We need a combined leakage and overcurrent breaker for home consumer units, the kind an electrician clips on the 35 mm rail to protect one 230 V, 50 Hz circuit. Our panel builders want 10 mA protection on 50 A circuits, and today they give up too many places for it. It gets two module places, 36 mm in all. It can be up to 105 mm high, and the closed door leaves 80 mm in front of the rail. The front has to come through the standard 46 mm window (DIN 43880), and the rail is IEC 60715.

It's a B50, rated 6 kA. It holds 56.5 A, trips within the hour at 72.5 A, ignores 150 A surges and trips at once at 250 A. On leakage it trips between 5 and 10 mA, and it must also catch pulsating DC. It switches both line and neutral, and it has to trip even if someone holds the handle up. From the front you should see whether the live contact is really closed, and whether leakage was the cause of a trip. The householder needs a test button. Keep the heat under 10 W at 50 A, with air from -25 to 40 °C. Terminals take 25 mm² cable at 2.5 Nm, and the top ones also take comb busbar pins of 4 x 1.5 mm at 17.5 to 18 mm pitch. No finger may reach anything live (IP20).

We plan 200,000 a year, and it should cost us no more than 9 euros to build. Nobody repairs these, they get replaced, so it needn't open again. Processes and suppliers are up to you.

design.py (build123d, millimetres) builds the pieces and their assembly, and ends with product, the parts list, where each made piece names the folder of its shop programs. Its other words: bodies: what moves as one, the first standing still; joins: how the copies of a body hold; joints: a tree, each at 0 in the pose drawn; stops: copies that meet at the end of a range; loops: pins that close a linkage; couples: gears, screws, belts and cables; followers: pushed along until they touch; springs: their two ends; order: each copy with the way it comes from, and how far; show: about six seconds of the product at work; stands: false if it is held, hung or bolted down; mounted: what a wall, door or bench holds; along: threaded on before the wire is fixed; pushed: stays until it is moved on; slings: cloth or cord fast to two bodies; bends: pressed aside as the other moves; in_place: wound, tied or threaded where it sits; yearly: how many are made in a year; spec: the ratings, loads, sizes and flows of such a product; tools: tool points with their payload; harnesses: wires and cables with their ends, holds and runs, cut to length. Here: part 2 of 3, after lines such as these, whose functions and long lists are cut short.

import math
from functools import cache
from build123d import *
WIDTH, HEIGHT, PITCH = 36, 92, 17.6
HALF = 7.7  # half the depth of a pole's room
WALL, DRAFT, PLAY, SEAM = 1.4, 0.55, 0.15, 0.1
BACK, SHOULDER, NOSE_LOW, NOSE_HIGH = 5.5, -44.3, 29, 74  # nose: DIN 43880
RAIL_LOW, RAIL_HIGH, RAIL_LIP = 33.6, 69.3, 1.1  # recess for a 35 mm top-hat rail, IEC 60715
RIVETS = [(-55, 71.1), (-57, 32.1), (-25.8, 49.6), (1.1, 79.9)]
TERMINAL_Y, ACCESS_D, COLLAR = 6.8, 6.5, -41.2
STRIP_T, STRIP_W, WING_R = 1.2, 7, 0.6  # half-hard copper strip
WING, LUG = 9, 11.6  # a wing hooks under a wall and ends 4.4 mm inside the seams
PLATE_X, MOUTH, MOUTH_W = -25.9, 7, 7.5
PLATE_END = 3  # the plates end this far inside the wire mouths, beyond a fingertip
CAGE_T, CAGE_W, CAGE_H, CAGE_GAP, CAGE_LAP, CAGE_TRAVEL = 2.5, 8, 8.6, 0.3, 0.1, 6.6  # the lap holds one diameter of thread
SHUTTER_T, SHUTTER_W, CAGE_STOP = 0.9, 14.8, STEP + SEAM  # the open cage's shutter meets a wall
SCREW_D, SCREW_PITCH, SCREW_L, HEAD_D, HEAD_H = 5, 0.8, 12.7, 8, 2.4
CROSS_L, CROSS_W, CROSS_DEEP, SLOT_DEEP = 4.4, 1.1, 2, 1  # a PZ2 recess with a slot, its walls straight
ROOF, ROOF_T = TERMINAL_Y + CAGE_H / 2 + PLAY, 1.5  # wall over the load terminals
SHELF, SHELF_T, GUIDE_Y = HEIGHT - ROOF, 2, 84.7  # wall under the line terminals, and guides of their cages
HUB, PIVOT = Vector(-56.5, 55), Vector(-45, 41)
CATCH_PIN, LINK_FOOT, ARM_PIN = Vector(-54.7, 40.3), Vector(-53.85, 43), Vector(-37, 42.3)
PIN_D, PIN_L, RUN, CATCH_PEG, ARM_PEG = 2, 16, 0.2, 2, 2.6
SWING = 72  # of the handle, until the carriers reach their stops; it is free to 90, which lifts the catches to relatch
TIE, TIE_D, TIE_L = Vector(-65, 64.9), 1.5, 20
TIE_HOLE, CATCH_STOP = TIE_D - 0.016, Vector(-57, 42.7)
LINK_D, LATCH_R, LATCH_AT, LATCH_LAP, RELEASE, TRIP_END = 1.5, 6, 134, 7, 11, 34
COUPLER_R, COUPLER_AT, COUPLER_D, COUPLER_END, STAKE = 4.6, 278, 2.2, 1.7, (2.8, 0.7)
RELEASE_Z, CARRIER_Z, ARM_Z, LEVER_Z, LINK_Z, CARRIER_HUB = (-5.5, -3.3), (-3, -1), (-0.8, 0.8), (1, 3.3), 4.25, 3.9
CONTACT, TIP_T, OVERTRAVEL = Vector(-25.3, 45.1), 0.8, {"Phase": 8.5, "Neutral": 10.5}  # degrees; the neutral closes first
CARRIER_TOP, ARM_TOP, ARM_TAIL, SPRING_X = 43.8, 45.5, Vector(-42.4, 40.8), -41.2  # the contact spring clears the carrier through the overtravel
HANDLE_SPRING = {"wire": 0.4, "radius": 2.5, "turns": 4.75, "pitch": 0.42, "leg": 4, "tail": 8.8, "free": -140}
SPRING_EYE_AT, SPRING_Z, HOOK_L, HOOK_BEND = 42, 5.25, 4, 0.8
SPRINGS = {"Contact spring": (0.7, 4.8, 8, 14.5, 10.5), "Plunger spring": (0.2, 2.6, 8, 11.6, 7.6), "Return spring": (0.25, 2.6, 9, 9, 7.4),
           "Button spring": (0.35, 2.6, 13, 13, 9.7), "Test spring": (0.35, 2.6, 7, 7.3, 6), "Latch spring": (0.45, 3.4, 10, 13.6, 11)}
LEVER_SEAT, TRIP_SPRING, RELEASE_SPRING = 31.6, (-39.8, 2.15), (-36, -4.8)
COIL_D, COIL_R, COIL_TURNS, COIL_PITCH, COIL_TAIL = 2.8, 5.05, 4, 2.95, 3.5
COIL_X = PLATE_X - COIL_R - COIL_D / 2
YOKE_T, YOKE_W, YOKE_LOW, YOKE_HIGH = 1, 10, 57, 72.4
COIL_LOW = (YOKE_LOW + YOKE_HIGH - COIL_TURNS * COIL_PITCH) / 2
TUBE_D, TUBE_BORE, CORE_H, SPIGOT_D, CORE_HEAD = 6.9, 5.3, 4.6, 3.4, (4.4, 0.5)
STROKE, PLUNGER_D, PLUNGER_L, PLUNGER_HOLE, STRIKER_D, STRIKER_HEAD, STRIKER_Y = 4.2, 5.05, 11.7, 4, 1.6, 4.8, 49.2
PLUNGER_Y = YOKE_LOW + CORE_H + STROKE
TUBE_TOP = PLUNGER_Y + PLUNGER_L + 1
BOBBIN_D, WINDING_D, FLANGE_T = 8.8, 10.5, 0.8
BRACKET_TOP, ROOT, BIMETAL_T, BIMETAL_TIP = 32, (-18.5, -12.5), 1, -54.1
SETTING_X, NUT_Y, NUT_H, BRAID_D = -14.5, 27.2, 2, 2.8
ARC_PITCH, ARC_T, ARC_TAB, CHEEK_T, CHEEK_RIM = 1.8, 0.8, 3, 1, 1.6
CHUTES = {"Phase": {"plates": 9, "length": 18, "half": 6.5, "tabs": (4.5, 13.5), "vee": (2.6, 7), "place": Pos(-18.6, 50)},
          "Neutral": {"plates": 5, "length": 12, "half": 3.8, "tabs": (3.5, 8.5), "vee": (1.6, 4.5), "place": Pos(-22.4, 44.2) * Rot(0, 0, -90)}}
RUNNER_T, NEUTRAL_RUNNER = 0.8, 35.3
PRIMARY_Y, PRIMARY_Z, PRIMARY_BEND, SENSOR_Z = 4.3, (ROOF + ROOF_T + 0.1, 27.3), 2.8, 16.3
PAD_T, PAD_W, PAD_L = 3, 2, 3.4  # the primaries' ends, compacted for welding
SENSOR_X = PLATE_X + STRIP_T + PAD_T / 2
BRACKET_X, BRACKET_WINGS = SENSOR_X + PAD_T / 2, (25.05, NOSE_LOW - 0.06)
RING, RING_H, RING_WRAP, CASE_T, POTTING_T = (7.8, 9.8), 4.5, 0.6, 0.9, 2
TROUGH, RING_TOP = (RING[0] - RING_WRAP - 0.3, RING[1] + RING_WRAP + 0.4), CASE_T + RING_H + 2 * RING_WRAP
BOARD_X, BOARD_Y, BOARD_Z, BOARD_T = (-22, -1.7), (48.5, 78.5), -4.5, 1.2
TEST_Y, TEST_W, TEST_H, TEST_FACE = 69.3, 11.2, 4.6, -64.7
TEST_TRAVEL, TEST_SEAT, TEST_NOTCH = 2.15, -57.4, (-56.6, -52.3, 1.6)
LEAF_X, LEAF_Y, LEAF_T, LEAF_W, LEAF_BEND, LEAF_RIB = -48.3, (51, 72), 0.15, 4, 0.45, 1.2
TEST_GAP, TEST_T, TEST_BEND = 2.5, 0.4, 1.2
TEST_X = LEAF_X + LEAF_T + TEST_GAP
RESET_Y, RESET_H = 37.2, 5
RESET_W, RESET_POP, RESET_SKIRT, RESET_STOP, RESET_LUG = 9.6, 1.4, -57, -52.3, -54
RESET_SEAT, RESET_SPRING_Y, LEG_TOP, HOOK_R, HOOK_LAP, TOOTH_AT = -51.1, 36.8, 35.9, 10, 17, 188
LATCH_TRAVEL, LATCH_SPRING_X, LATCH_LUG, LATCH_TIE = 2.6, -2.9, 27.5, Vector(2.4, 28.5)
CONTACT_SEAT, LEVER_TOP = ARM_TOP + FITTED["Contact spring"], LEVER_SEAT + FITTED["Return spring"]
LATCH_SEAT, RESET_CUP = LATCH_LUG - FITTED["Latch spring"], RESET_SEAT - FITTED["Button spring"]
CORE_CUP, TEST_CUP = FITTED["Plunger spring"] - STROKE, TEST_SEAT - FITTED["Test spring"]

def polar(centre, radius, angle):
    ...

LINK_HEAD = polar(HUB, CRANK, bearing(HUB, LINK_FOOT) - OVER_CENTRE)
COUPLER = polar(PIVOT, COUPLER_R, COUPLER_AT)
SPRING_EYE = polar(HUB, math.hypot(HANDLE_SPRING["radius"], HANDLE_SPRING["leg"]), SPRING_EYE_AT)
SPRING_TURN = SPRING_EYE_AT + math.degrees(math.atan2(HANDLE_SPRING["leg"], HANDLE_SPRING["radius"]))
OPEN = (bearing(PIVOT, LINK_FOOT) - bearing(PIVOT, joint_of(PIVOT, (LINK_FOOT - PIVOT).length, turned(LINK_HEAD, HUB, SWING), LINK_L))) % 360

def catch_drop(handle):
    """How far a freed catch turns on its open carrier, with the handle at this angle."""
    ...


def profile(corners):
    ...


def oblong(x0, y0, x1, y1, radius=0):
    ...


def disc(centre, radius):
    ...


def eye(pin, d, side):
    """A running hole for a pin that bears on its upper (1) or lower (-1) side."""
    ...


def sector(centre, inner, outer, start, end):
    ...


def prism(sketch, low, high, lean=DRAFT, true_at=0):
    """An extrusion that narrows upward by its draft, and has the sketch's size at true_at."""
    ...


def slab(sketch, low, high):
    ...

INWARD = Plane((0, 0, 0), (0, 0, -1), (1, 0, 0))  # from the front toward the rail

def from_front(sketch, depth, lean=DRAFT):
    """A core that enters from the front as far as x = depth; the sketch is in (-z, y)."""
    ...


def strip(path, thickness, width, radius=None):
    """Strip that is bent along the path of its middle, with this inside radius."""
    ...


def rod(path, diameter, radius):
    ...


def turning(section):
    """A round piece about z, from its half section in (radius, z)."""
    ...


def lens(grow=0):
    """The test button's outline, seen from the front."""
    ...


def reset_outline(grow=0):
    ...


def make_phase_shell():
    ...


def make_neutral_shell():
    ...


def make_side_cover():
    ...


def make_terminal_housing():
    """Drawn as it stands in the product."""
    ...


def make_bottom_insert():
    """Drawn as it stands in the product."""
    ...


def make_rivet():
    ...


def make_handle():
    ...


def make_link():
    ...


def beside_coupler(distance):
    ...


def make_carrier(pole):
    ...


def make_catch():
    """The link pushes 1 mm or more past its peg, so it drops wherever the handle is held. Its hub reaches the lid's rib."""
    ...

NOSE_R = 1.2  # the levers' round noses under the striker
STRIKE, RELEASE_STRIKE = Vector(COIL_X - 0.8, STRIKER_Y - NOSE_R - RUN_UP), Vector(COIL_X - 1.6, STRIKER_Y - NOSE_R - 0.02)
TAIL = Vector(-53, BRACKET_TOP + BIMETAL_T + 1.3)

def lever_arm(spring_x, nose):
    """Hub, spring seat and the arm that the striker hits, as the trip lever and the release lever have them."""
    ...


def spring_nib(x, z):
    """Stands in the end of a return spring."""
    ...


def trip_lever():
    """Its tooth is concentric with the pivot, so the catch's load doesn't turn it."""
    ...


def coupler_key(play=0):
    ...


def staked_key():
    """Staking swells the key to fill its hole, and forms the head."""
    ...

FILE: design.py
def make_phase_trip_lever(stud=None):
    """Its coupler reaches through the partition and is keyed and staked in the neutral's lever; `stud` is its end as moulded."""
    with BuildPart() as lever:
        with BuildSketch(Plane.XY.offset(LEVER_Z[0])):  # the tail that the bimetal lifts
            add([disc(TAIL, 0.9), profile([TAIL + (0.1, -0.85), COUPLER - (0, 1.5), (-46.5, 41), (-48, 37.2, 2), TAIL + (-0.35, 0.8)])])
        extrude(amount=LEVER_Z[1] - LEVER_Z[0])
        add([trip_lever(), prism(disc(COUPLER, COUPLER_D / 2), LEVER_Z[1], PITCH + LEVER_Z[0], true_at=PITCH + CARRIER_Z[0])])
        add([slab(disc(COUPLER, COUPLER_END / 2), CARRIER_Z[0], LEVER_Z[0]), stud or staked_key()])
    return lever.part


def make_neutral_trip_lever():
    with BuildPart() as lever:
        add([trip_lever(), spring_nib(*TRIP_SPRING)])
        add(slab(coupler_key(), *LEVER_Z), mode=Mode.SUBTRACT)
    return lever.part


def make_release_lever():
    """Once the reset button is out, its tooth keeps the hook up, and the spur unlatches the trip levers before the contacts can meet."""
    spur = beside_coupler(COUPLER_D / 2 + 0.95)
    with BuildPart() as lever:
        with BuildSketch(Plane.XY.offset(RELEASE_Z[0])):
            add([*lever_arm(RELEASE_SPRING[0], RELEASE_STRIKE), disc(PIVOT, 3.1), disc(spur, 0.9), profile([spur + (0.9, 0), (-40.5, 39.5), (-43.2, 39.5), spur - (0.6, -0.6)])])
            add(profile([PIVOT - (0, 1.2), PIVOT + (0, 1.6), polar(PIVOT, HOOK_R + 0.9, 176), polar(PIVOT, HOOK_R + 0.5, 185)]))
            add(sector(PIVOT, HOOK_R, HOOK_R + 1.1, 175, TOOTH_AT + HOOK_LAP))  # holds the reset button in
            add(disc(PIVOT, (CARRIER_HUB + RUN + 0.05) / 2), mode=Mode.SUBTRACT)
        extrude(amount=RELEASE_Z[1] - RELEASE_Z[0])
        add([slab(disc(RELEASE_STRIKE, NOSE_R), RELEASE_Z[1], -1), spring_nib(*RELEASE_SPRING)])
    return lever.part


ARM_FACE = CONTACT.Y - TIP_T  # the edge that carries the moving tip
ANVIL = (-31.6, 46.2, 1.5)  # the hump that the striker hits
ARM_OUTLINE = [(-43.6, ARM_TAIL.Y, 0.8), (-40.5, ARM_TAIL.Y, 1), (-38.8, 39.4, 2), (-25.5, 39.8, 3), (-23.3, 42.4, 1), (-23.5, ARM_FACE, 0.3),
               (-29.6, ARM_FACE, 1), ANVIL, (-33.6, 45.1, 1), (-38.3, ARM_TOP, 3), (SPRING_X + 1.3, ARM_TOP),
               (SPRING_X + 1.3, ARM_TOP + 1.6, 0.8), (SPRING_X - 1.3, ARM_TOP + 1.6, 0.8), (SPRING_X - 1.3, ARM_TOP), (-43.6, ARM_TOP, 0.3)]


def make_contact_arm():
    with BuildPart() as arm:
        with BuildSketch(Plane.XY.offset(ARM_Z[0])):
            add(profile(ARM_OUTLINE))
            add(eye(ARM_PIN, ARM_PEG, 1), mode=Mode.SUBTRACT)
        extrude(amount=ARM_Z[1] - ARM_Z[0])
    return arm.part


def make_moving_tip():
    with BuildPart() as tip:
        with BuildSketch():
            with BuildLine():
                Polyline((-1.5, -0.3), (-1.5, -TIP_T), (1.5, -TIP_T), (1.5, -0.3))
                ThreePointArc((1.5, -0.3), (0, 0), (-1.5, -0.3))
            make_face()
        extrude(amount=ARM_Z[1], both=True)
    return tip.part


def make_fixed_tip():
    with BuildPart() as tip:
        Box(3.4, TIP_T, 4, align=(Align.CENTER, Align.MIN, Align.CENTER))
    return tip.part


def make_handle_spring():
    wire, radius, turns, pitch, leg, tail, _ = HANDLE_SPRING.values()
    top = turns * pitch
    with BuildPart() as spring:
        with BuildSketch(Plane.XZ), Locations((radius, top / 2)):
            RectangleRounded(wire, top + wire, 0.15)
        revolve(axis=Axis.Z)
        add(rod([(radius, -leg, -HOOK_L), (radius, -leg, 0), (radius, -0.3, 0)], wire - 0.01, HOOK_BEND))
        add(Rot(0, 0, 360 * turns) * rod([(radius, 0.3, top), (radius, tail, top)], wire - 0.01, 0))
    return spring.part


def make_spring(name):
    """The room that a fitted coil spring takes"""
    wire, outer, _, _, fitted = SPRINGS[name]
    with BuildPart() as spring:
        with BuildSketch():
            Circle(outer / 2)
            Circle(outer / 2 - wire, mode=Mode.SUBTRACT)
        extrude(amount=fitted)
    return spring.part


# ---------------------------------------------------------------- current path and trips

MID_X, FOOT_Y, TOP_Y = PLATE_X + STRIP_T / 2, CONTACT.Y + TIP_T + STRIP_T / 2, HEIGHT - PLATE_END
LINE_PATH, LINE_WINGS = [(MID_X, TOP_Y), (MID_X, COIL_LOW + COIL_TURNS * COIL_PITCH - 1.3)], (75.5, SHELF - SHELF_T - PLAY)
LOAD_PATH, LOAD_WINGS = [(MID_X, PLATE_END), (MID_X, SENSOR_Z - 0.1)], (ROOF + ROOF_T, SENSOR_Z - 0.1)
HORN = [(MID_X, 55), (-28.9, 51.9), (-28.9, FOOT_Y)]
FIXED_PATH = [(MID_X, COIL_LOW + 1.3), *HORN, (-22.8, FOOT_Y), (-21.2, 48.6), (-21.2, 56)]
BAR_PATH = [(MID_X, TOP_Y), *HORN, (-14, FOOT_Y)]
BRACKET_PATHS = {pole: [(BRACKET_X + STRIP_T / 2, BRACKET_WINGS[0]), *[(x, top - STRIP_T / 2) for x in (BRACKET_X + STRIP_T / 2, ROOT[1])]]
                 for pole, top in (("Phase", BRACKET_TOP), ("Neutral", NEUTRAL_RUNNER))}
RUNNER_PATH = [(-22.2, 36.4), *[(x, BRACKET_TOP + BIMETAL_T + RUNNER_T / 2) for x in (ROOT[0] - 0.4, -15)], (-2, 46.6), (-2, 66)]
BRAID_TAB, BRAID_LANE = (-51.5, -47), -5.8
BIMETAL_OUTLINE = [(x, z, 0.6) for x, z in (
    (BIMETAL_TIP, -STRIP_W / 2), (BRAID_TAB[0], -STRIP_W / 2), *[(x, BRAID_LANE - BRAID_D / 2) for x in BRAID_TAB], (BRAID_TAB[1], -STRIP_W / 2),
    (ROOT[1], -STRIP_W / 2), (ROOT[1], STRIP_W / 2), (BIMETAL_TIP, STRIP_W / 2))]
YOKE_PATH = [(-HALF + 0.1, YOKE_LOW - YOKE_T / 2), (HALF - 0.1 - YOKE_T / 2, YOKE_LOW - YOKE_T / 2),
             (HALF - 0.1 - YOKE_T / 2, YOKE_HIGH + YOKE_T / 2), (-HALF + 0.1, YOKE_HIGH + YOKE_T / 2)]
YOKE_BEND, YOKE_HOLES = 0.6, (SPIGOT_D + 0.1, TUBE_D + 0.1)
CAGE_SIDE, CAGE_REAR = (CAGE_W + CAGE_T) / 2, CAGE_GAP + STRIP_T + MOUTH + CAGE_T / 2
CAGE_PATH = [(-CAGE_T / 2, CAGE_W / 2 - 0.9), (-CAGE_T / 2, -CAGE_SIDE), (CAGE_REAR, -CAGE_SIDE), (CAGE_REAR, CAGE_SIDE),
             (-1.5 * CAGE_T - CAGE_LAP, CAGE_SIDE), (-1.5 * CAGE_T - CAGE_LAP, -CAGE_SIDE)]
CAGE_BEND, BRAID_BEND, BRAID_Z, BRAID_Y = CAGE_T / 2, 3.5, ARM_Z[1] + BRAID_D / 2, BRACKET_TOP + BIMETAL_T + BRAID_D / 2
# Each braid leaves its arm across the way that this moves, and is free for over 20 mm
BRAID_PATHS = {"Phase": [(-25.5, 42, -BRAID_Z), (-30.3, 42, -BRAID_Z), (-34.3, 37.6, BRAID_LANE), *[(x, BRAID_Y, BRAID_LANE) for x in (-41.5, BRAID_TAB[0] + 0.5)]],
               "Neutral": [(-24.3, 42, BRAID_Z), (-27.5, 42, BRAID_Z), (-30.3, 41.3, 5.2), (-33.4, 37.6, 5.2), (-33.4, 32.2, 5.2),
                           *[(BRACKET_X - BRAID_D / 2, 32.2, z) for z in (5.2, -3)]]}
TEST_PATH = [(TEST_X + TEST_T / 2, LEAF_Y[1] + 0.3), *[(x, CONTACT_SEAT + TEST_T / 2) for x in (TEST_X + TEST_T / 2, SPRING_X + 2.3)]]
LEAF_JAWS = LEAF_X + LEAF_T / 2, LEAF_X + 1.5 * LEAF_T + LEAF_RIB - 0.1  # closer than the rib that they grip
LEAF_PATH = [(LEAF_JAWS[0], LEAF_Y[1]), *[(x, LEAF_Y[0]) for x in LEAF_JAWS], (LEAF_JAWS[1], LEAF_Y[0] + 3.2)]


def wings(low, high, width=WING, x=PLATE_X):
    """The wide part of a strip, which bears on a wall of the case."""
    return Plane.YZ * slab(oblong(low, -width / 2, high, width / 2, WING_R), x, x + STRIP_T)


def make_line_plate():
    with BuildPart() as plate:
        add([strip(LINE_PATH, STRIP_T, STRIP_W), wings(*LINE_WINGS)])
    return plate.part


def make_neutral_bar():
    with BuildPart() as bar:
        add([strip(BAR_PATH, STRIP_T, STRIP_W), wings(*LINE_WINGS)])
    return bar.part


def make_load_plate():
    with BuildPart() as plate:
        add([strip(LOAD_PATH, STRIP_T, STRIP_W), wings(*LOAD_WINGS, LUG)])
    return plate.part


def make_fixed_contact():
    with BuildPart() as contact:
        add(strip(FIXED_PATH, STRIP_T, STRIP_W))
    return contact.part


def make_bracket(pole):
    """Its wings hook under the shell's floor.

    The setting screw bends the phase's tail up, which draws the bimetal off the trip lever. The neutral's tail is its arc runner.
    """
    with BuildPart() as bracket:
        add([strip(BRACKET_PATHS[pole], STRIP_T, STRIP_W), wings(*BRACKET_WINGS, x=BRACKET_X)])
    return bracket.part


def make_bimetal():
    with BuildPart() as bimetal:
        with BuildSketch(Plane.XZ.offset(-BRACKET_TOP)):
            add(profile(BIMETAL_OUTLINE))
        extrude(amount=-BIMETAL_T)
    return bimetal.part


def make_runner():
    """Its horn takes the arc from the open contact and screens the bimetal."""
    with BuildPart() as runner:
        add(strip(RUNNER_PATH, RUNNER_T, STRIP_W))
    return runner.part


def make_braid(pole):
    with BuildPart() as braid:
        add(rod(BRAID_PATHS[pole], BRAID_D, BRAID_BEND))
    return braid.part


def make_coil():
    """A right-hand coil about z, with a tail on +x at each end."""
    top = COIL_TURNS * COIL_PITCH
    with BuildPart() as coil:
        with BuildLine():
            turns = Helix(COIL_PITCH, top, COIL_R)
        with BuildSketch(Plane(turns @ 0, z_dir=turns % 0)):
            Circle(COIL_D / 2)
        sweep(is_frenet=True)
        add([rod([(COIL_R, side * COIL_TAIL, z), (COIL_R, -side * 0.2, z)], COIL_D - 0.06, 0) for side, z in ((-1, 0), (1, top))])
    return coil.part


def make_yoke():
    """About the coil's axis, which lies along y; its back is on +x."""
    with BuildPart() as yoke:
        add(strip(YOKE_PATH, YOKE_T, YOKE_W, YOKE_BEND))
        for y, d in zip((YOKE_LOW, YOKE_HIGH + YOKE_T), YOKE_HOLES):
            with Locations(Plane.XZ.offset(-y)):
                Hole(d / 2, YOKE_T + 0.1)
    return yoke.part


def make_tube():
    r, bore, top = TUBE_D / 2, TUBE_BORE / 2 - 0.02, TUBE_TOP - YOKE_LOW
    with BuildPart() as tube:
        add(turning([(bore, 0), (r, 0), (r, top, 0.5), (0, top), (0, top - 1), (bore, top - 1)]))
    return tube.part


CORE_BORE = STRIKER_D + 0.2
CORE_BODY = [(SPIGOT_D / 2, 0), (TUBE_BORE / 2, 0), (TUBE_BORE / 2, CORE_H, 0.3), (1.4, CORE_H), (1.4, CORE_H - CORE_CUP), (CORE_BORE / 2, CORE_H - CORE_CUP)]
PLUNGER_SECTION = [(0, PLUNGER_HOLE), (STRIKER_D / 2 - 0.025, PLUNGER_HOLE), (STRIKER_D / 2 - 0.025, 0),
                   (PLUNGER_D / 2, 0, 0.3), (PLUNGER_D / 2, PLUNGER_L, 0.3), (0, PLUNGER_L)]


def make_core():
    """Its spigot is riveted over under the yoke."""
    r, bottom = CORE_HEAD[0] / 2, -YOKE_T - CORE_HEAD[1]
    with BuildPart() as core:
        add(turning([(CORE_BORE / 2, bottom), (r, bottom, 0.2), (r, -YOKE_T), (SPIGOT_D / 2, -YOKE_T), *CORE_BODY]))
    return core.part


def make_plunger():
    with BuildPart() as plunger:
        add(turning(PLUNGER_SECTION))
    return plunger.part


def make_striker():
    r, top = STRIKER_D / 2, PLUNGER_Y + PLUNGER_HOLE - STRIKER_Y
    with BuildPart() as striker:
        barbs = [corner for z in (top - 3.6, top - 2.4, top - 1.2) for corner in ((r + 0.02, z), (r + 0.02, z + 0.6), (r - 0.12, z + 1.2))]
        add(turning([(0, 0), (STRIKER_HEAD / 2, 0), (STRIKER_HEAD / 2, 1.2), (r, 1.6), (r, top - 4.5), (r - 0.12, top - 3.6), *barbs, (0, top)]))
    return striker.part


def make_bobbin():
    bore, flange, length = TUBE_D / 2 + 0.05, WINDING_D / 2 + 0.05, YOKE_HIGH - YOKE_LOW - 0.1
    end = [(0, 0.1), (flange, 0.1), (flange, FLANGE_T + 0.1), (BOBBIN_D / 2, FLANGE_T + 0.2)]
    with BuildPart() as bobbin:
        add(turning(end + [(r, length + 0.1 - z) for r, z in end[::-1]]))
        add(prism(disc((0, 0), bore), 0, length, true_at=length), mode=Mode.SUBTRACT)
    return bobbin.part


def make_trip_winding():
    with BuildPart() as winding:
        with BuildSketch(Plane.XY.offset(FLANGE_T + 0.2)):
            Circle(WINDING_D / 2)
            Circle(BOBBIN_D / 2, mode=Mode.SUBTRACT)
        extrude(amount=YOKE_HIGH - YOKE_LOW - 2 * FLANGE_T - 0.4)
    return winding.part


def arc_plate_outline(pole):
    """A V at the mouth draws the arc in; the tabs stand in the cheeks."""
    _, length, half, tabs, (mouth, deep), _ = CHUTES[pole].values()
    edge = [(0, deep, 0.8), (mouth, 0.5, 0.5), (half, 0.5, 0.5)]
    for y in tabs:
        edge += [(half, y - ARC_TAB / 2), (half + CHEEK_T, y - ARC_TAB / 2, 0.4), (half + CHEEK_T, y + ARC_TAB / 2, 0.4), (half, y + ARC_TAB / 2)]
    edge.append((half, length - 0.5, 0.5))
    return edge + [(-c[0], *c[1:]) for c in edge[:0:-1]]


def make_arc_plate(pole):
    with BuildPart() as plate:
        with BuildSketch(Plane.XY.offset(-ARC_T / 2)):
            add(profile(arc_plate_outline(pole)))
        extrude(amount=ARC_T)
    return plate.part


def cheek_outline(pole):
    last, length = (CHUTES[pole]["plates"] - 1) * ARC_PITCH + CHEEK_RIM, CHUTES[pole]["length"]
    return [(-CHEEK_RIM, 0, 0.8), (last, 0, 0.8), (last, length, 0.8), (-CHEEK_RIM, length, 0.8)]


def cheek_slots(pole):
    """The outlines of the slots, which are a little shorter than the tabs."""
    corners = [(i * ARC_T / 2, j * (ARC_TAB - 0.05) / 2) for i, j in ((-1, -1), (1, -1), (1, 1), (-1, 1))]
    return [[(k * ARC_PITCH + x, tab + y) for x, y in corners] for k in range(CHUTES[pole]["plates"]) for tab in CHUTES[pole]["tabs"]]


def make_arc_cheek(pole):
    with BuildPart() as cheek:
        with BuildSketch():
            add(profile(cheek_outline(pole)))
            add([profile(slot) for slot in cheek_slots(pole)], mode=Mode.SUBTRACT)
        extrude(amount=CHEEK_T)
    return cheek.part


def make_cage():
    """The screw's axis is x; the lapped wall ends at x = 0."""
    with BuildPart() as cage:
        add(strip(CAGE_PATH, CAGE_T, CAGE_H, CAGE_BEND))
        with Locations(Plane.YZ):
            Hole(SCREW_D / 2, 2 * CAGE_T + 1)
    return cage.part


def make_shutter():
    """Lies on the cage's outer edge and moves with it: it keeps fingers off the steel, and wires out of the room behind."""
    edge, half, front, rear = CAGE_H / 2, CAGE_W / 2 + CAGE_T, -2 * CAGE_T - CAGE_LAP, CAGE_REAR + CAGE_T / 2
    mouth, end = CAGE_GAP + STRIP_T, CAGE_STOP - SEAM - PLATE_X + CAGE_GAP
    with BuildPart() as shutter:
        with BuildSketch(Plane.XY.offset(edge)):
            add(oblong(front - 1, -SHUTTER_W / 2, end, SHUTTER_W / 2))
            add(oblong(mouth, -MOUTH_W / 2, mouth + MOUTH + 0.2, MOUTH_W / 2, 0.8), mode=Mode.SUBTRACT)
        extrude(amount=SHUTTER_T)
        with BuildSketch(Plane.XY.offset(edge)):  # lips before and behind the cage
            add([oblong(rear, -2.7, end, 2.7), *[oblong(front - 1, s * 3.4, front, s * half) for s in (1, -1)]])
            add(oblong(rear + 1, -1.7, end, 1.7), mode=Mode.SUBTRACT)
        extrude(amount=-1.8)
    return shutter.part


def screw_section(r):
    top = SCREW_L + HEAD_H
    return [(0, 0), (SCREW_D / 2 - 0.5, 0), (r, 0.5), (r, SCREW_L), (HEAD_D / 2, SCREW_L, 0.2), (HEAD_D / 2, top, 0.6), (0, top)]


def make_terminal_screw():
    """The tip stands on z = 0."""
    top = SCREW_L + HEAD_H
    with BuildPart() as screw:
        add(turning(screw_section(SCREW_D / 2)))
        with BuildSketch(Plane.XY.offset(top)):
            Rectangle(CROSS_L, CROSS_W)
            Rectangle(CROSS_W, CROSS_L)
        extrude(amount=-CROSS_DEEP, mode=Mode.SUBTRACT)
        with Locations((0, 0, top)):
            Box(HEAD_D + 1, CROSS_W, 2 * SLOT_DEEP, mode=Mode.SUBTRACT)
    return screw.part


# ---------------------------------------------------------------- leakage sensing and buttons


def make_primary():
    """Braid with compacted ends: its bend keeps the terminal's forces off the bimetal. It rises along z and turns to +y."""
    (low, high), reach = PRIMARY_Z, (PITCH + WING) / 2 - PRIMARY_Y - 0.3
    with BuildPart() as primary:
        add(rod([(0, 0, low + PAD_L), (0, 0, high), (0, reach - PAD_L, high)], BRAID_D, PRIMARY_BEND))
        with Locations(Pos(0, 0, low + PAD_L / 2), Pos(0, reach - PAD_L / 2, high) * Rot(90, 0, 0)):
            Box(PAD_T, PAD_W, PAD_L)
    return primary.part


def make_ring_core():
    with BuildPart() as core:
        with BuildSketch(Plane.XY.offset(CASE_T + RING_WRAP)):
            Circle(RING[1])
            Circle(RING[0], mode=Mode.SUBTRACT)
        extrude(amount=RING_H)
    return core.part


def make_ring_winding():
    with BuildPart() as winding:
        with BuildSketch(Plane.XZ):
            add(oblong(RING[0] - RING_WRAP, CASE_T, RING[1] + RING_WRAP, RING_TOP, 0.6))
        revolve(axis=Axis.Z)
        add(Rot(0, 0, -45) * slab(oblong(RING[0], -0.3, RING[1], 0.3), CASE_T + RING_H, 9), mode=Mode.SUBTRACT)  # its start and its end keep apart
        add(make_ring_core(), mode=Mode.SUBTRACT)
    return winding.part


def make_ring_case():
    (inner, outer), top = TROUGH, RING_TOP + POTTING_T
    with BuildPart() as case:
        add(turning([(0, 0), (outer + 1, 0), (outer + 0.9, top), (outer + 0.08, top), (outer, CASE_T), (inner, CASE_T),
                     (inner - 0.08, top), (inner - 0.88, top), (inner - 0.96, CASE_T), (0, CASE_T)]))
        add(prism(oblong(-inner + 0.5, -0.6, inner - 0.5, 0.6), CASE_T / 2, NOSE_LOW - SENSOR_Z - 0.2))  # wall between line and neutral
        with BuildSketch(), Locations((0, PRIMARY_Y), (0, -PRIMARY_Y)):
            RectangleRounded(PAD_T + RUN, BRAID_D + 0.1, 0.6)
        extrude(amount=CASE_T, mode=Mode.SUBTRACT)
    return case.part


def make_ring_potting():
    (inner, outer), top = TROUGH, RING_TOP + POTTING_T
    with BuildPart() as potting:
        add(turning([(inner - 0.06, RING_TOP), (outer + 0.06, RING_TOP), (outer + 0.08, top), (inner - 0.08, top)]))
    return potting.part


def make_board():
    with BuildPart() as board:
        Box(BOARD_X[1] - BOARD_X[0], BOARD_Y[1] - BOARD_Y[0], BOARD_T, align=Align.MIN)
    return board.part


def spring_spigot(y, floor):
    """Stands in the end of a button's spring."""
    return INWARD * slab(disc((0, y), 0.8), floor - 0.2, floor + 2)


def make_test_button():
    end = TEST_SEAT - TEST_TRAVEL
    face = [(-75, 60), (TEST_FACE + 0.9, 60), (TEST_FACE - 0.3, TEST_Y, 30), (TEST_FACE + 0.9, 78), (-75, 78)]
    hollow = Pos(0, TEST_Y) * profile([(-4.4, 0, 0.3), (0, -1.7, 4), (4.4, 0, 0.3), (0, 1.7, 4)])
    half = [(0.4, 67), (1.5, 67.2), (3, 67.7), (3, 68.55), (1.5, 68.55), (0.4, 67.95)]
    stem = profile(half + [(-z, y) for z, y in half[::-1]])
    with BuildPart() as button:
        add(from_front(lens(), end, -DRAFT))
        add(slab(profile(face), -9, 9), mode=Mode.SUBTRACT)
        # Hollow for the spring, and the stem, in whose notch a post of the cover stands
        add(INWARD * prism(hollow, TEST_CUP, end, -DRAFT, end), mode=Mode.SUBTRACT)
        add([spring_spigot(TEST_Y, TEST_CUP), INWARD * slab(stem, TEST_CUP - 0.2, end), INWARD * prism(stem, end, LEAF_X, true_at=end)])
        add(slab(oblong(TEST_NOTCH[0], 66, TEST_NOTCH[1], 70), TEST_NOTCH[2], 5), mode=Mode.SUBTRACT)
    return button.part


def make_reset_button():
    end, side, low = RESET_STOP - 0.1, RESET_W / 2 - 0.05, RESET_Y - RESET_H / 2 + 0.05
    face = [(-75, 30), (-60.9, 30), (-63.65, 45), (-75, 45)]
    with BuildPart() as button:
        add(from_front(reset_outline(), RESET_SKIRT, -DRAFT))
        add(slab(profile(face), -9, 9), mode=Mode.SUBTRACT)
        # Hollow for the spring, and two legs: the release lever holds one's tooth, the cover stops the other's lug
        add(INWARD * prism(oblong(-3.2, RESET_Y - 1.75, 3.2, RESET_Y + 1.6), RESET_CUP, RESET_SKIRT, -DRAFT, RESET_CUP), mode=Mode.SUBTRACT)
        add(spring_spigot(RESET_SPRING_Y, RESET_CUP))
        legs = [profile([(s * 3.5, low), (s * (side - 0.4), low), (s * side, low + 0.4), (s * side, LEG_TOP), (s * 3.5, LEG_TOP)]) for s in (1, -1)]
        add([INWARD * prism(leg, RESET_SKIRT - 0.2, end, true_at=RESET_SKIRT) for leg in legs])
        tooth = [polar(PIVOT, HOOK_R - 0.05, a) for a in (213, 205, 196, TOOTH_AT)]
        add([slab(profile([*tooth, (end - 0.8, tooth[-1].Y), (end, 37.5), (end, tooth[0].Y)]), -4.6, -3.6),
             slab(oblong(RESET_LUG, LEG_TOP - 0.3, end, 37.9), 3.6, 4.6)])
    return button.part


def make_test_leaf():
    with BuildPart() as leaf:
        add(strip(LEAF_PATH, LEAF_T, LEAF_W, LEAF_BEND))
    return leaf.part


def make_test_contact():
    """The neutral's contact spring clamps its foot and feeds it from the moving contact, so the test circuit is dead when the breaker is off."""
    with BuildPart() as contact:
        add(strip(TEST_PATH, TEST_T, LEAF_W, TEST_BEND))
    return contact.part


def latch_eye():
    return Plane.YZ * prism(oblong(2.9, -2.2, 4, 2.2, 0.4), -9, 2.2, DRAFT, 2)


def make_rail_latch():
    # The nose stands behind the 1 mm lip of an IEC 60715 rail
    slider = [(-0.9, 5.5), (1.5, 5.5), (1.5, 27), (4, 27), (4, 33.2), (RAIL_LIP + 0.4, 35.7), (RAIL_LIP, 35.7), (RAIL_LIP, 28.9),
              (-4.6, 28.9), (-4.6, LATCH_LUG), (-0.9, LATCH_LUG)]
    with BuildPart() as latch:
        add([prism(profile(slider), 0, HALF - PLAY), prism(profile([(-1.6, 2, 0.4), (1.4, 2), (1.4, 6), (-0.8, 6), (-0.8, 4.9), (-1.6, 4.9)]), 0, 4),
             slab(oblong(1, 2.1, 3.8, 3.9), 0, 3.2)])
        mirror(about=Plane.XY)
        add([latch_eye(), slab(disc(LATCH_TIE, TIE_HOLE / 2), -HALF, HALF)], mode=Mode.SUBTRACT)  # a pin ties both latches
    return latch.part


def make_pin(d, length):
    with BuildPart() as pin:
        Cylinder(d / 2, length, align=(Align.CENTER, Align.CENTER, Align.MIN))
        chamfer(pin.edges().filter_by(GeomType.CIRCLE), d / 10)
    return pin.part


def make_setting_screw():
    with BuildPart() as screw:
        add(turning([(0, 0), (1.25, 0), (1.25, -4.7), (0.95, -5), (0, -5)]))
        with BuildSketch():
            RegularPolygon(0.65, 6, major_radius=False)
        extrude(amount=-1.9, mode=Mode.SUBTRACT)
    return screw.part


def make_setting_nut():
    with BuildPart() as nut:
        with BuildSketch():
            RegularPolygon(2.5, 6, major_radius=False)
            Circle(1.25, mode=Mode.SUBTRACT)
        extrude(amount=NUT_H)
    return nut.part


POLES = {"Phase": Pos(0, PITCH / 2, 0) * Rot(90, 0, 0), "Neutral": Pos(0, -PITCH / 2, 0) * Rot(90, 0, 0)}
PHASE, NEUTRAL = BOTH = list(POLES.values())
UPRIGHT = Rot(-90, 0, 0)  # stands a round piece along a pole's y
TERMINALS = [(side * PITCH / 2, z) for z in (HEIGHT - TERMINAL_Y, TERMINAL_Y) for side in (1, -1)]
PLATE_PLACES = {pole: [POLES[pole] * chute["place"] * Pos(k * ARC_PITCH, 0) * Rot(0, 90, 0) for k in range(chute["plates"])] for pole, chute in CHUTES.items()}
CHEEK_PLACES = {pole: [POLES[pole] * chute["place"] * Pos(0, 0, z) for z in (-chute["half"] - CHEEK_T, chute["half"])] for pole, chute in CHUTES.items()}

if __name__ == "__main__":
    rivet, handle, link, catch, arm = make_rivet(), make_handle(), make_link(), make_catch(), make_contact_arm()
    yoke, tube, core, plunger, striker = make_yoke(), make_tube(), make_core(), make_plunger(), make_striker()
    cage, shutter, screw, load_plate, primary = make_cage(), make_shutter(), make_terminal_screw(), make_load_plate(), make_primary()
    (arc_plate, neutral_plate), (cheek, neutral_cheek) = map(make_arc_plate, POLES), map(make_arc_cheek, POLES)
    moving_tip, fixed_tip, handle_spring, latch = make_moving_tip(), make_fixed_tip(), make_handle_spring(), make_rail_latch()
    pin, tie_pin = make_pin(PIN_D, PIN_L), make_pin(TIE_D, TIE_L)
    contact_spring, plunger_spring, return_spring, button_spring, test_spring, latch_spring = map(make_spring, SPRINGS)
    solenoid, sensor = Pos(COIL_X, YOKE_LOW) * UPRIGHT, Pos(SENSOR_X, 0, SENSOR_Z)
    assembly = Compound(children=[
        PHASE * make_phase_shell(),  # Phase shell-1
        NEUTRAL * make_neutral_shell(),  # Neutral shell-1
        NEUTRAL * make_side_cover(),  # Side cover-1
        Location() * make_terminal_housing(),  # Terminal housing-1
        Location() * make_bottom_insert(),  # Bottom insert-1
        *[Pos(x, 0, z) * Rot(90, 0, 0) * rivet for x, z in RIVETS],  # Rivet
        *[pole * handle for pole in BOTH],  # Handle
        *[Pos(at.X, TIE_L / 2, at.Y) * Rot(90, 0, 0) * tie_pin for at in (TIE, LATCH_TIE)],  # Tie pin
        *[pole * Pos(at.X, at.Y, -PIN_L / 2) * pin for at in (HUB, PIVOT) for pole in BOTH],  # Pivot pin
        *[pole * Pos(HUB.X, HUB.Y, SPRING_Z) * Rot(0, 0, SPRING_TURN) * handle_spring for pole in BOTH],  # Handle spring
        *[pole * link for pole in BOTH],  # Link
        PHASE * make_carrier("Phase"),  # Phase carrier-1
        NEUTRAL * make_carrier("Neutral"),  # Neutral carrier-1
        *[pole * catch for pole in BOTH],  # Catch
        PHASE * make_phase_trip_lever(),  # Phase trip lever-1
        NEUTRAL * make_neutral_trip_lever(),  # Neutral trip lever-1
        *[pole * arm for pole in BOTH],  # Contact arm
        *[pole * Pos(CONTACT) * moving_tip for pole in BOTH],  # Moving tip
        *[pole * Pos(CONTACT) * fixed_tip for pole in BOTH],  # Fixed tip
        *[pole * Pos(SPRING_X, ARM_TOP) * UPRIGHT * contact_spring for pole in BOTH],  # Contact spring
        PHASE * make_line_plate(),  # Line plate-1
        PHASE * Pos(COIL_X, COIL_LOW) * UPRIGHT * make_coil(),  # Coil-1
        PHASE * make_fixed_contact(),  # Fixed contact-1
        NEUTRAL * make_neutral_bar(),  # Neutral bar-1
        PHASE * make_braid("Phase"),  # Phase braid-1
        NEUTRAL * make_braid("Neutral"),  # Neutral braid-1
        PHASE * make_bimetal(),  # Bimetal-1
        PHASE * make_bracket("Phase"),  # Bracket-1
        NEUTRAL * make_bracket("Neutral"),  # Neutral bracket-1
        PHASE * make_runner(),  # Arc runner-1
        PHASE * Pos(SETTING_X, BRACKET_TOP - STRIP_T - 5) * Rot(90, 0, 0) * make_setting_screw(),  # Setting screw-1
        PHASE * Pos(SETTING_X, NUT_Y) * UPRIGHT * Rot(0, 0, 30) * make_setting_nut(),  # Setting nut-1
        *[pole * Pos(COIL_X, 0) * Rot(0, 90, 0) * yoke for pole in BOTH],  # Yoke
        *[pole * solenoid * tube for pole in BOTH],  # Tube
        *[pole * solenoid * core for pole in BOTH],  # Core
        *[pole * Pos(COIL_X, PLUNGER_Y) * UPRIGHT * plunger for pole in BOTH],  # Plunger
        *[pole * Pos(COIL_X, STRIKER_Y) * UPRIGHT * striker for pole in BOTH],  # Striker
        *[pole * solenoid * Pos(0, 0, CORE_H - CORE_CUP) * plunger_spring for pole in BOTH],  # Plunger spring
        *[NEUTRAL * Pos(x, LEVER_SEAT, z) * UPRIGHT * return_spring for x, z in (TRIP_SPRING, RELEASE_SPRING)],  # Return spring
        *[place * arc_plate for place in PLATE_PLACES["Phase"]],  # Arc plate
        *[place * cheek for place in CHEEK_PLACES["Phase"]],  # Arc cheek
        *[place * neutral_plate for place in PLATE_PLACES["Neutral"]],  # Neutral arc plate
        *[place * neutral_cheek for place in CHEEK_PLACES["Neutral"]],  # Neutral arc cheek
        *[Pos(PLATE_X - CAGE_GAP, y, z) * cage for y, z in TERMINALS],  # Cage
        *[Pos(PLATE_X - CAGE_GAP, y, z) * Rot(180 * (z < ROOF), 0, 0) * shutter for y, z in TERMINALS],  # Shutter
        *[Pos(PLATE_X, y, z) * Rot(0, -90, 0) * Rot(0, 0, 30) * screw for y, z in TERMINALS],  # Terminal screw
        *[pole * load_plate for pole in BOTH],  # Load plate
        *[Pos(SENSOR_X, 0) * Rot(0, 0, turn) * Pos(0, PRIMARY_Y) * primary for turn in (0, 180)],  # Primary
        sensor * make_ring_case(),  # Ring case-1
        sensor * make_ring_core(),  # Ring core-1
        sensor * make_ring_winding(),  # Ring winding-1
        sensor * make_ring_potting(),  # Ring potting-1
        NEUTRAL * solenoid * make_bobbin(),  # Bobbin-1
        NEUTRAL * solenoid * make_trip_winding(),  # Trip winding-1
        NEUTRAL * Pos(BOARD_X[0], BOARD_Y[0], BOARD_Z) * make_board(),  # Board-1
        NEUTRAL * make_release_lever(),  # Release lever-1
        NEUTRAL * make_reset_button(),  # Reset button-1
        NEUTRAL * Pos(RESET_SEAT, RESET_SPRING_Y) * Rot(0, -90, 0) * button_spring,  # Button spring-1
        NEUTRAL * make_test_button(),  # Test button-1
        NEUTRAL * Pos(TEST_SEAT, TEST_Y) * Rot(0, -90, 0) * test_spring,  # Test spring-1
        NEUTRAL * make_test_leaf(),  # Test leaf-1
        NEUTRAL * make_test_contact(),  # Test contact-1
        *[pole * latch for pole in BOTH],  # Rail latch
        *[pole * Pos(LATCH_SPRING_X, LATCH_LUG) * Rot(90, 0, 0) * latch_spring for pole in BOTH],  # Latch spring
    ])


def spot(pole, x, y, z=0):
    """A point of a pole, in the product."""
    return [round(v, 4) for v in (POLES[pole] * Pos(x, y, z)).position]


def made(name, material, finish, **more):
    return {name: {"folder": name.lower().replace(" ", "_"), "material": material, "finish": finish, **more}}


def hinge(name, on, moves, pole, at, **more):
    return {"name": name, "type": "hinge", "on": on, "moves": moves, "at": spot(pole, at.X, at.Y), "axis": SIDE, **more}


def slide(name, at, axis, stroke, **more):
    return {"name": name, "type": "slide", "on": "frame", "moves": name, "at": at, "axis": axis, "range": [0, stroke], **more}

def seated(copy, pole, start, body, end):
    return {"copy": copy, "from": ["frame", spot(pole, *start)], "to": [body, spot(pole, *end)]}


def put(*copies, way=None, travel=25, **more):
    return {"put": list(copies), "from": way or SIDE, "travel": travel, **more}


def group(name, *steps):
    return {"group": name, "steps": [{"put": [steps[0]]}, *steps[1:]]}


def tap(copy, at, out, by="solder", **more):
    return {"on": copy, "by": by, "at": at, "out": out, **more}


def led(*points):
    return [spot("Neutral", *point) for point in points]


def harness(name, pads, ends, runs, wires, **more):
    return {"name": name, "after": "Board-1", "ends": {"board": {"board": "Board-1", "ref": pads}, **ends}, "runs": runs, "wires": wires, **more}


def plunger_set(n):
    return [put(f"Core-{n}", way=UP), put(f"Plunger spring-{n}", way=UP), put(f"Striker-{n}", way=DOWN),
            put(f"Plunger-{n}", way=UP), put(f"Tube-{n}", way=UP)]


def terminal(n):
    return group(f"terminal {n}", f"Cage-{n}", put(f"Terminal screw-{n}", way=FRONT), put(f"Shutter-{n}", way=UP if n < 3 else DOWN))


def arc_plates(pole):
    return [f"{ARC_NAMES[pole]} plate-{k + 1}" for k in range(CHUTES[pole]["plates"])]


def arc_chute(pole):
    return group(f"{pole} chute", f"{ARC_NAMES[pole]} cheek-1", put(*arc_plates(pole)), put(f"{ARC_NAMES[pole]} cheek-2")), put(f"@{pole} chute")


SIDE, FAR, UP, DOWN, FRONT, REAR = [0, -1, 0], [0, 1, 0], [0, 0, 1], [0, 0, -1], [-1, 0, 0], [1, 0, 0]
CASE, GREY, IVORY, RED = "PA6-GF30 V0", "#c2c3c0 plastic", "#e6e0c8 plastic", "#d3271f plastic"
NUMBERED = [(1, "Phase", "phase"), (2, "Neutral", "neutral")]
ARC_NAMES = {"Phase": "Arc", "Neutral": "Neutral arc"}
TRIPPED = {"trip": -RELEASE, "phase catch": catch_drop(0), "neutral catch": catch_drop(0)}
TAP_Z, RING_LEADS = 14.5, [SENSOR_X + 7.3, -4.5, SENSOR_Z + RING_TOP + POTTING_T]
SCREW_TURN = CAGE_TRAVEL / SCREW_PITCH * 360
SPRING_END = (Pos(HUB) * Rot(0, 0, SPRING_TURN + 360 * HANDLE_SPRING["turns"]) * Pos(HANDLE_SPRING["radius"], HANDLE_SPRING["tail"])).position

product = {
    "name": "DIN rail RCBO 1P+N B50 10 mA",
    "yearly": 200000,
    "stands": False,
    "mounted": ["Phase shell-1"],
    "pieces": {
        **made("Phase shell", CASE, GREY), **made("Neutral shell", CASE, GREY), **made("Side cover", CASE, GREY),
        **made("Terminal housing", CASE, GREY), **made("Bottom insert", CASE, GREY),
        **made("Rivet", "brass C260", "brass", set=True),
        **made("Handle", CASE, "#8e2730 plastic"),
        "Tie pin": {"bought": "grooved pin ISO 8740 1.5x20", "material": "steel", "finish": "blackened steel"},
        "Pivot pin": {"bought": "ISO2338 2x16"},
        **made("Handle spring", "stainless spring steel 301", "stainless steel", flexible=True),
        **made("Link", "stainless steel 304", "stainless steel"),
        **made("Phase carrier", CASE, RED), **made("Neutral carrier", CASE, IVORY),
        **made("Catch", "PBT-GF30 V0", IVORY), **made("Release lever", CASE, IVORY),
        **made("Phase trip lever", CASE, IVORY, set=True), **made("Neutral trip lever", CASE, IVORY),
        **made("Contact arm", "copper ETP", "copper"),
        **made("Moving tip", "silver contact AgNi", "silver"), **made("Fixed tip", "silver contact AgSnO2", "silver"),
        **{name: entry for spring in SPRINGS for name, entry in made(spring, "stainless spring steel 301", "stainless steel").items()},
        **made("Line plate", "copper ETP", "silver"), **made("Coil", "copper ETP", "silver"), **made("Fixed contact", "copper ETP", "silver"),
        **made("Neutral bar", "copper ETP", "silver"), **made("Bracket", "copper ETP", "copper"), **made("Load plate", "copper ETP", "tin"),
        **{f"{pole} braid": {"bought": "round copper braid 6 mm2", "material": "braided copper cord", "finish": "copper"} for pole in POLES},
        "Primary": {"bought": "round copper braid 6 mm2, compacted ends", "material": "braided copper cord", "finish": "copper"},
        **made("Neutral bracket", "copper ETP", "copper"),
        **made("Bimetal", "bimetal strip steel", "steel"),  # three layers, the middle one copper, 0.15 microohm m, deflection 14.8e-6 a kelvin
        **made("Arc runner", "steel DC01", "copper"),
        "Setting screw": {"bought": "ISO4026 M2.5x5"}, "Setting nut": {"bought": "ISO4032 M2.5"},  # locked with lacquer once set
        **made("Yoke", "steel DC01", "zinc steel"), **made("Tube", CASE, IVORY), **made("Striker", CASE, IVORY),
        **made("Core", "cold-heading steel C10C", "zinc steel", set=True), **made("Plunger", "cold-heading steel C10C", "zinc steel"),
        **made("Arc plate", "steel DC01", "nickel"), **made("Arc cheek", "vulcanised fibre", "#a5352c plastic"),
        **made("Neutral arc plate", "steel DC01", "nickel"), **made("Neutral arc cheek", "vulcanised fibre", "#a5352c plastic"),
        **made("Shutter", CASE, GREY),
        **made("Cage", "steel DC01", "zinc steel",
               threads=[{"male": False, "d": SCREW_D, "pitch": SCREW_PITCH, "from": [-2 * CAGE_T - CAGE_LAP, 0, 0], "to": [0, 0, 0]}]),
        **made("Terminal screw", "bolt steel 23MnB4", "zinc steel",
               threads=[{"male": True, "d": SCREW_D, "pitch": SCREW_PITCH, "from": [0, 0, 0], "to": [0, 0, SCREW_L - SCREW_PITCH]}]),
        **made("Ring case", "PBT-GF30 V0", "#e08a2e plastic"), **made("Ring core", "nanocrystalline iron ribbon", "steel"),
        **made("Ring winding", "copper winding", "copper"), **made("Bobbin", "PBT-GF30 V0", IVORY), **made("Trip winding", "copper winding", "copper"),
        **made("Ring potting", "cast epoxy", "black plastic"), **made("Board", "FR4", "green plastic"),
        **made("Test button", CASE, "#ececee plastic"), **made("Reset button", CASE, "#6f7477 plastic"),
        **made("Test leaf", "phosphor bronze", "bronze", flexible=True), **made("Test contact", "phosphor bronze", "bronze"),
        **made("Rail latch", "acetal (POM)", RED),
    },
    "bodies": {
        "frame": ["Phase shell-1"],
        "handles": ["Handle-1", "Handle-2", "Tie pin-1"],
        "latch": ["Rail latch-1", "Rail latch-2", "Tie pin-2"],
        "trip levers": [f"{pole} trip lever-1" for pole in POLES],
        **{f"{p} {body}": copies for n, pole, p in NUMBERED for body, copies in (
            ("link", [f"Link-{n}"]), ("carrier", [f"{pole} carrier-1"]), ("catch", [f"Catch-{n}"]),
            ("contact", [f"Contact arm-{n}", f"Moving tip-{n}"]), ("plunger", [f"Plunger-{n}", f"Striker-{n}"]))},
        "release lever": ["Release lever-1"], "reset": ["Reset button-1"], "test": ["Test button-1"],
        **{f"cage {n}": [f"Cage-{n}", f"Shutter-{n}"] for n in range(1, 5)},
        **{f"screw {n}": [f"Terminal screw-{n}"] for n in range(1, 5)},
    },
    "joins": [
        *[[f"Rivet-{n}", shell, "stake"] for n in range(1, 5) for shell in ("Phase shell-1", "Side cover-1")],
        ["Phase trip lever-1", "Neutral trip lever-1", "stake"],
        ["Terminal housing-1", "Phase shell-1", "snap"], ["Terminal housing-1", "Neutral shell-1", "snap"],
        ["Bottom insert-1", "Phase shell-1", "snap"], ["Bottom insert-1", "Neutral shell-1", "snap"],
        *[join for n, pole, _ in NUMBERED for join in (
            ["Tie pin-1", f"Handle-{n}", "press"], ["Tie pin-2", f"Rail latch-{n}", "press"], [f"Core-{n}", f"Yoke-{n}", "stake"],
            [f"Core-{n}", f"Tube-{n}", "press"], [f"Striker-{n}", f"Plunger-{n}", "press"],
            [f"Moving tip-{n}", f"Contact arm-{n}", "solder"], [f"Primary-{n}", f"Load plate-{n}", "weld"])],
        ["Primary-1", "Bracket-1", "weld"], ["Primary-2", "Neutral bracket-1", "weld"],
        ["Fixed tip-1", "Fixed contact-1", "solder"], ["Fixed tip-2", "Neutral bar-1", "solder"],
        ["Coil-1", "Line plate-1", "weld"], ["Coil-1", "Fixed contact-1", "weld"],
        ["Bimetal-1", "Bracket-1", "weld"], ["Arc runner-1", "Bimetal-1", "weld"],
        ["Phase braid-1", "Bimetal-1", "weld"], ["Phase braid-1", "Contact arm-1", "weld"],
        ["Neutral braid-1", "Neutral bracket-1", "weld"], ["Neutral braid-1", "Contact arm-2", "weld"],
        *[[plate, f"{ARC_NAMES[pole]} cheek-{n}", "press"] for pole in POLES for plate in arc_plates(pole) for n in (1, 2)],
        # The windings are wound on and varnished
        ["Ring winding-1", "Ring core-1", "glue"], ["Trip winding-1", "Bobbin-1", "glue"],
        ["Ring potting-1", "Ring winding-1", "glue"], ["Ring potting-1", "Ring case-1", "glue"],
    ],
    "joints": [
        # The handle's spring takes it on alone, until the catches are lifted clear against their stops
        hinge("handle", "frame", "handles", "Phase", HUB, range=[0, SWING]),
        *[joint for n, pole, p in NUMBERED for joint in (
            hinge(f"{p} link", "handles", f"{p} link", pole, LINK_HEAD),
            hinge(f"{p} carrier", "frame", f"{p} carrier", pole, PIVOT),
            hinge(f"{p} catch", f"{p} carrier", f"{p} catch", pole, CATCH_PIN, range=[catch_drop(0), 0]),
            hinge(f"{p} contact", f"{p} carrier", f"{p} contact", pole, ARM_PIN, range=[-11, OVERTRAVEL[pole]]),
            slide(f"{p} plunger", spot(pole, COIL_X, PLUNGER_Y), DOWN, STROKE, after=TRIPPED))],
        slide("latch", spot("Phase", 0, 20), DOWN, LATCH_TRAVEL),
        # The trip levers run on the pivot pins; their angle is counted from the carrier, whose spur takes them along
        hinge("trip", "phase carrier", "trip levers", "Phase", PIVOT, range=[OPEN - TRIP_END, 0]),
        hinge("release", "frame", "release lever", "Neutral", PIVOT, range=[-21, 0]),
        slide("reset", spot("Neutral", -61, RESET_Y), FRONT, RESET_POP, after={**TRIPPED, "neutral plunger": STROKE}),
        slide("test", spot("Neutral", -61, TEST_Y), REAR, TEST_TRAVEL),
        *[joint for n, (y, z) in enumerate(TERMINALS, 1) for joint in (
            {"name": f"screw {n}", "type": "hinge", "on": "frame", "moves": f"screw {n}", "at": [PLATE_X, y, z], "axis": REAR, "range": [0, SCREW_TURN]},
            slide(f"cage {n}", [PLATE_X, y, z], FRONT, CAGE_TRAVEL))],
    ],
    "stops": [
        {"joint": "handle", "at": 0, "between": ["Handle-1", "Phase shell-1"]},
        {"joint": "handle", "at": SWING, "between": ["Phase carrier-1", "Phase shell-1"]},
        {"joint": "test", "at": TEST_TRAVEL, "between": ["Test button-1", "Neutral shell-1"]},
        {"joint": "test", "at": 0, "between": ["Test button-1", "Side cover-1"]},
        {"joint": "reset", "at": RESET_POP, "between": ["Reset button-1", "Side cover-1"]},
        {"joint": "latch", "at": LATCH_TRAVEL, "between": ["Rail latch-1", "Phase shell-1"]},
        *[{"joint": f"{p} plunger", "at": STROKE, "between": [f"Plunger-{n}", f"Core-{n}"]} for n, _, p in NUMBERED],
    ],
    "loops": [{"between": [f"{p} link", f"{p} catch"], "at": spot(pole, LINK_FOOT.X, LINK_FOOT.Y), "axis": SIDE} for _, pole, p in NUMBERED],
    "couples": [{"follows": f"cage {n}", "drive": f"screw {n}", "ratio": SCREW_PITCH / 360, "between": [f"Cage-{n}", f"Terminal screw-{n}"]} for n in range(1, 5)],
    "followers": [
        # In a short circuit the phase's striker also knocks its contact arm open
        *[{"joint": f"{p} contact", "between": [f"Moving tip-{n}", f"Fixed tip-{n}"], "toward": 1} for n, _, p in NUMBERED],
        *[{"joint": f"{p} catch", "between": [f"Catch-{n}", f"{pole} trip lever-1"], "pushed": True} for n, pole, p in NUMBERED],
        # The hot bimetal and the release lever's spur turn the trip levers too
        {"joint": "trip", "between": ["Phase trip lever-1", "Striker-1"], "toward": 1},
        {"joint": "release", "between": ["Release lever-1", "Striker-2", "Reset button-1"], "toward": 1},
    ],
    "slings": [[f"{pole} braid-1", "frame", f"{p} contact"] for _, pole, p in NUMBERED],
    "bends": [["Test leaf-1", "Test button-1"]],
    "springs": [
        *[spring for n, pole, p in NUMBERED for spring in (
            seated(f"Contact spring-{n}", pole, (SPRING_X, CONTACT_SEAT), f"{p} contact", (SPRING_X, ARM_TOP)),
            seated(f"Plunger spring-{n}", pole, (COIL_X, YOKE_LOW + CORE_H - CORE_CUP), f"{p} plunger", (COIL_X, PLUNGER_Y)),
            seated(f"Latch spring-{n}", pole, (LATCH_SPRING_X, LATCH_SEAT), "latch", (LATCH_SPRING_X, LATCH_LUG)),
            seated(f"Handle spring-{n}", pole, (SPRING_END.X, SPRING_END.Y, HALF - 0.5), "handles", (SPRING_EYE.X, SPRING_EYE.Y, SPRING_Z - HOOK_L)))],
        *[seated(f"Return spring-{n}", "Neutral", (x, LEVER_SEAT, z), body, (x, LEVER_TOP, z))
          for n, body, (x, z) in ((1, "trip levers", TRIP_SPRING), (2, "release lever", RELEASE_SPRING))],
        seated("Button spring-1", "Neutral", (RESET_SEAT, RESET_SPRING_Y), "reset", (RESET_CUP, RESET_SPRING_Y)),
        seated("Test spring-1", "Neutral", (TEST_SEAT, TEST_Y), "test", (TEST_CUP, TEST_Y)),
    ],
    "harnesses": [
        # Currents are lasting ones; Supply and Trip carry 4 A for the 20 ms of a trip
        harness("Supply", "J1", {"line": tap("Load plate-1", [PLATE_X + STRIP_T, 12, TAP_Z], REAR),
                                 "neutral": tap("Load plate-2", [PLATE_X + STRIP_T, -12, TAP_Z], REAR)},
                [["board", 60, *led((-4.6, 65, 3.5), (-12.5, 53, 6), (-14, 47, 6.3), (-14, 35, 6.2), (-13.5, 28, 5.7)), "fork"],
                 ["fork", 45, [-13, -9, TAP_Z], [-13, 8, TAP_Z], "line"], ["fork", 14, "neutral"]],
                [["L", "board.1", "line.1", "AWG28 brown PTFE", 0.03], ["N", "board.2", "neutral.1", "AWG28 blue PTFE", 0.03]],
                holds={"fork": {"at": spot("Neutral", -13.5, 21, 5), "along": DOWN}}),
        harness("Ring", "J2", {"ring": tap("Ring winding-1", RING_LEADS, UP, by="lead", pitch=1, row=SIDE)},
                [{"via": ["board", 50, *led((-18.5, 53, 4.5), (-17.5, 47, 6.3), (-17.5, 35, 6.2), (-17, 29, 5.2)), [-16.5, -9, 27.3], "ring"], "cover": "twisted"}],
                [["VR", "board.1", "ring.1", "AWG30 white PTFE", 0.01], ["IN", "board.2", "ring.2", "AWG30 yellow PTFE", 0.01]]),
        harness("Trip", "L1", {"winding": tap("Trip winding-1", spot("Neutral", COIL_X + 1.35, 65.5, 5.08), [0.95, -0.3, 0], by="lead", pitch=1.2, row=DOWN)},
                [["board", 20, *led((-20, 67, 3.5), (-23, 65.5, 6.2)), "winding"]],
                [["FUSED", "board.1", "winding.1", "AWG30 red PTFE", 0.01], ["AC", "board.2", "winding.2", "AWG30 red PTFE", 0.01]]),
        harness("Test", "J3", {"leaf": tap("Test leaf-1", spot("Neutral", LEAF_JAWS[1], LEAF_Y[0] + 2.4, LEAF_W / 2), SIDE)},
                [["board", 55, *led((-17.5, 72, 5), (-18.5, 64, 6), (-23, 62, 6.5), (-32, 61.5, 6.6), (-43, 60, 6.5), (-46, 57, 6.3)), "leaf"]],
                [["TEST", "board.1", "leaf.1", "AWG30 black PTFE", 0.02]]),
    ],
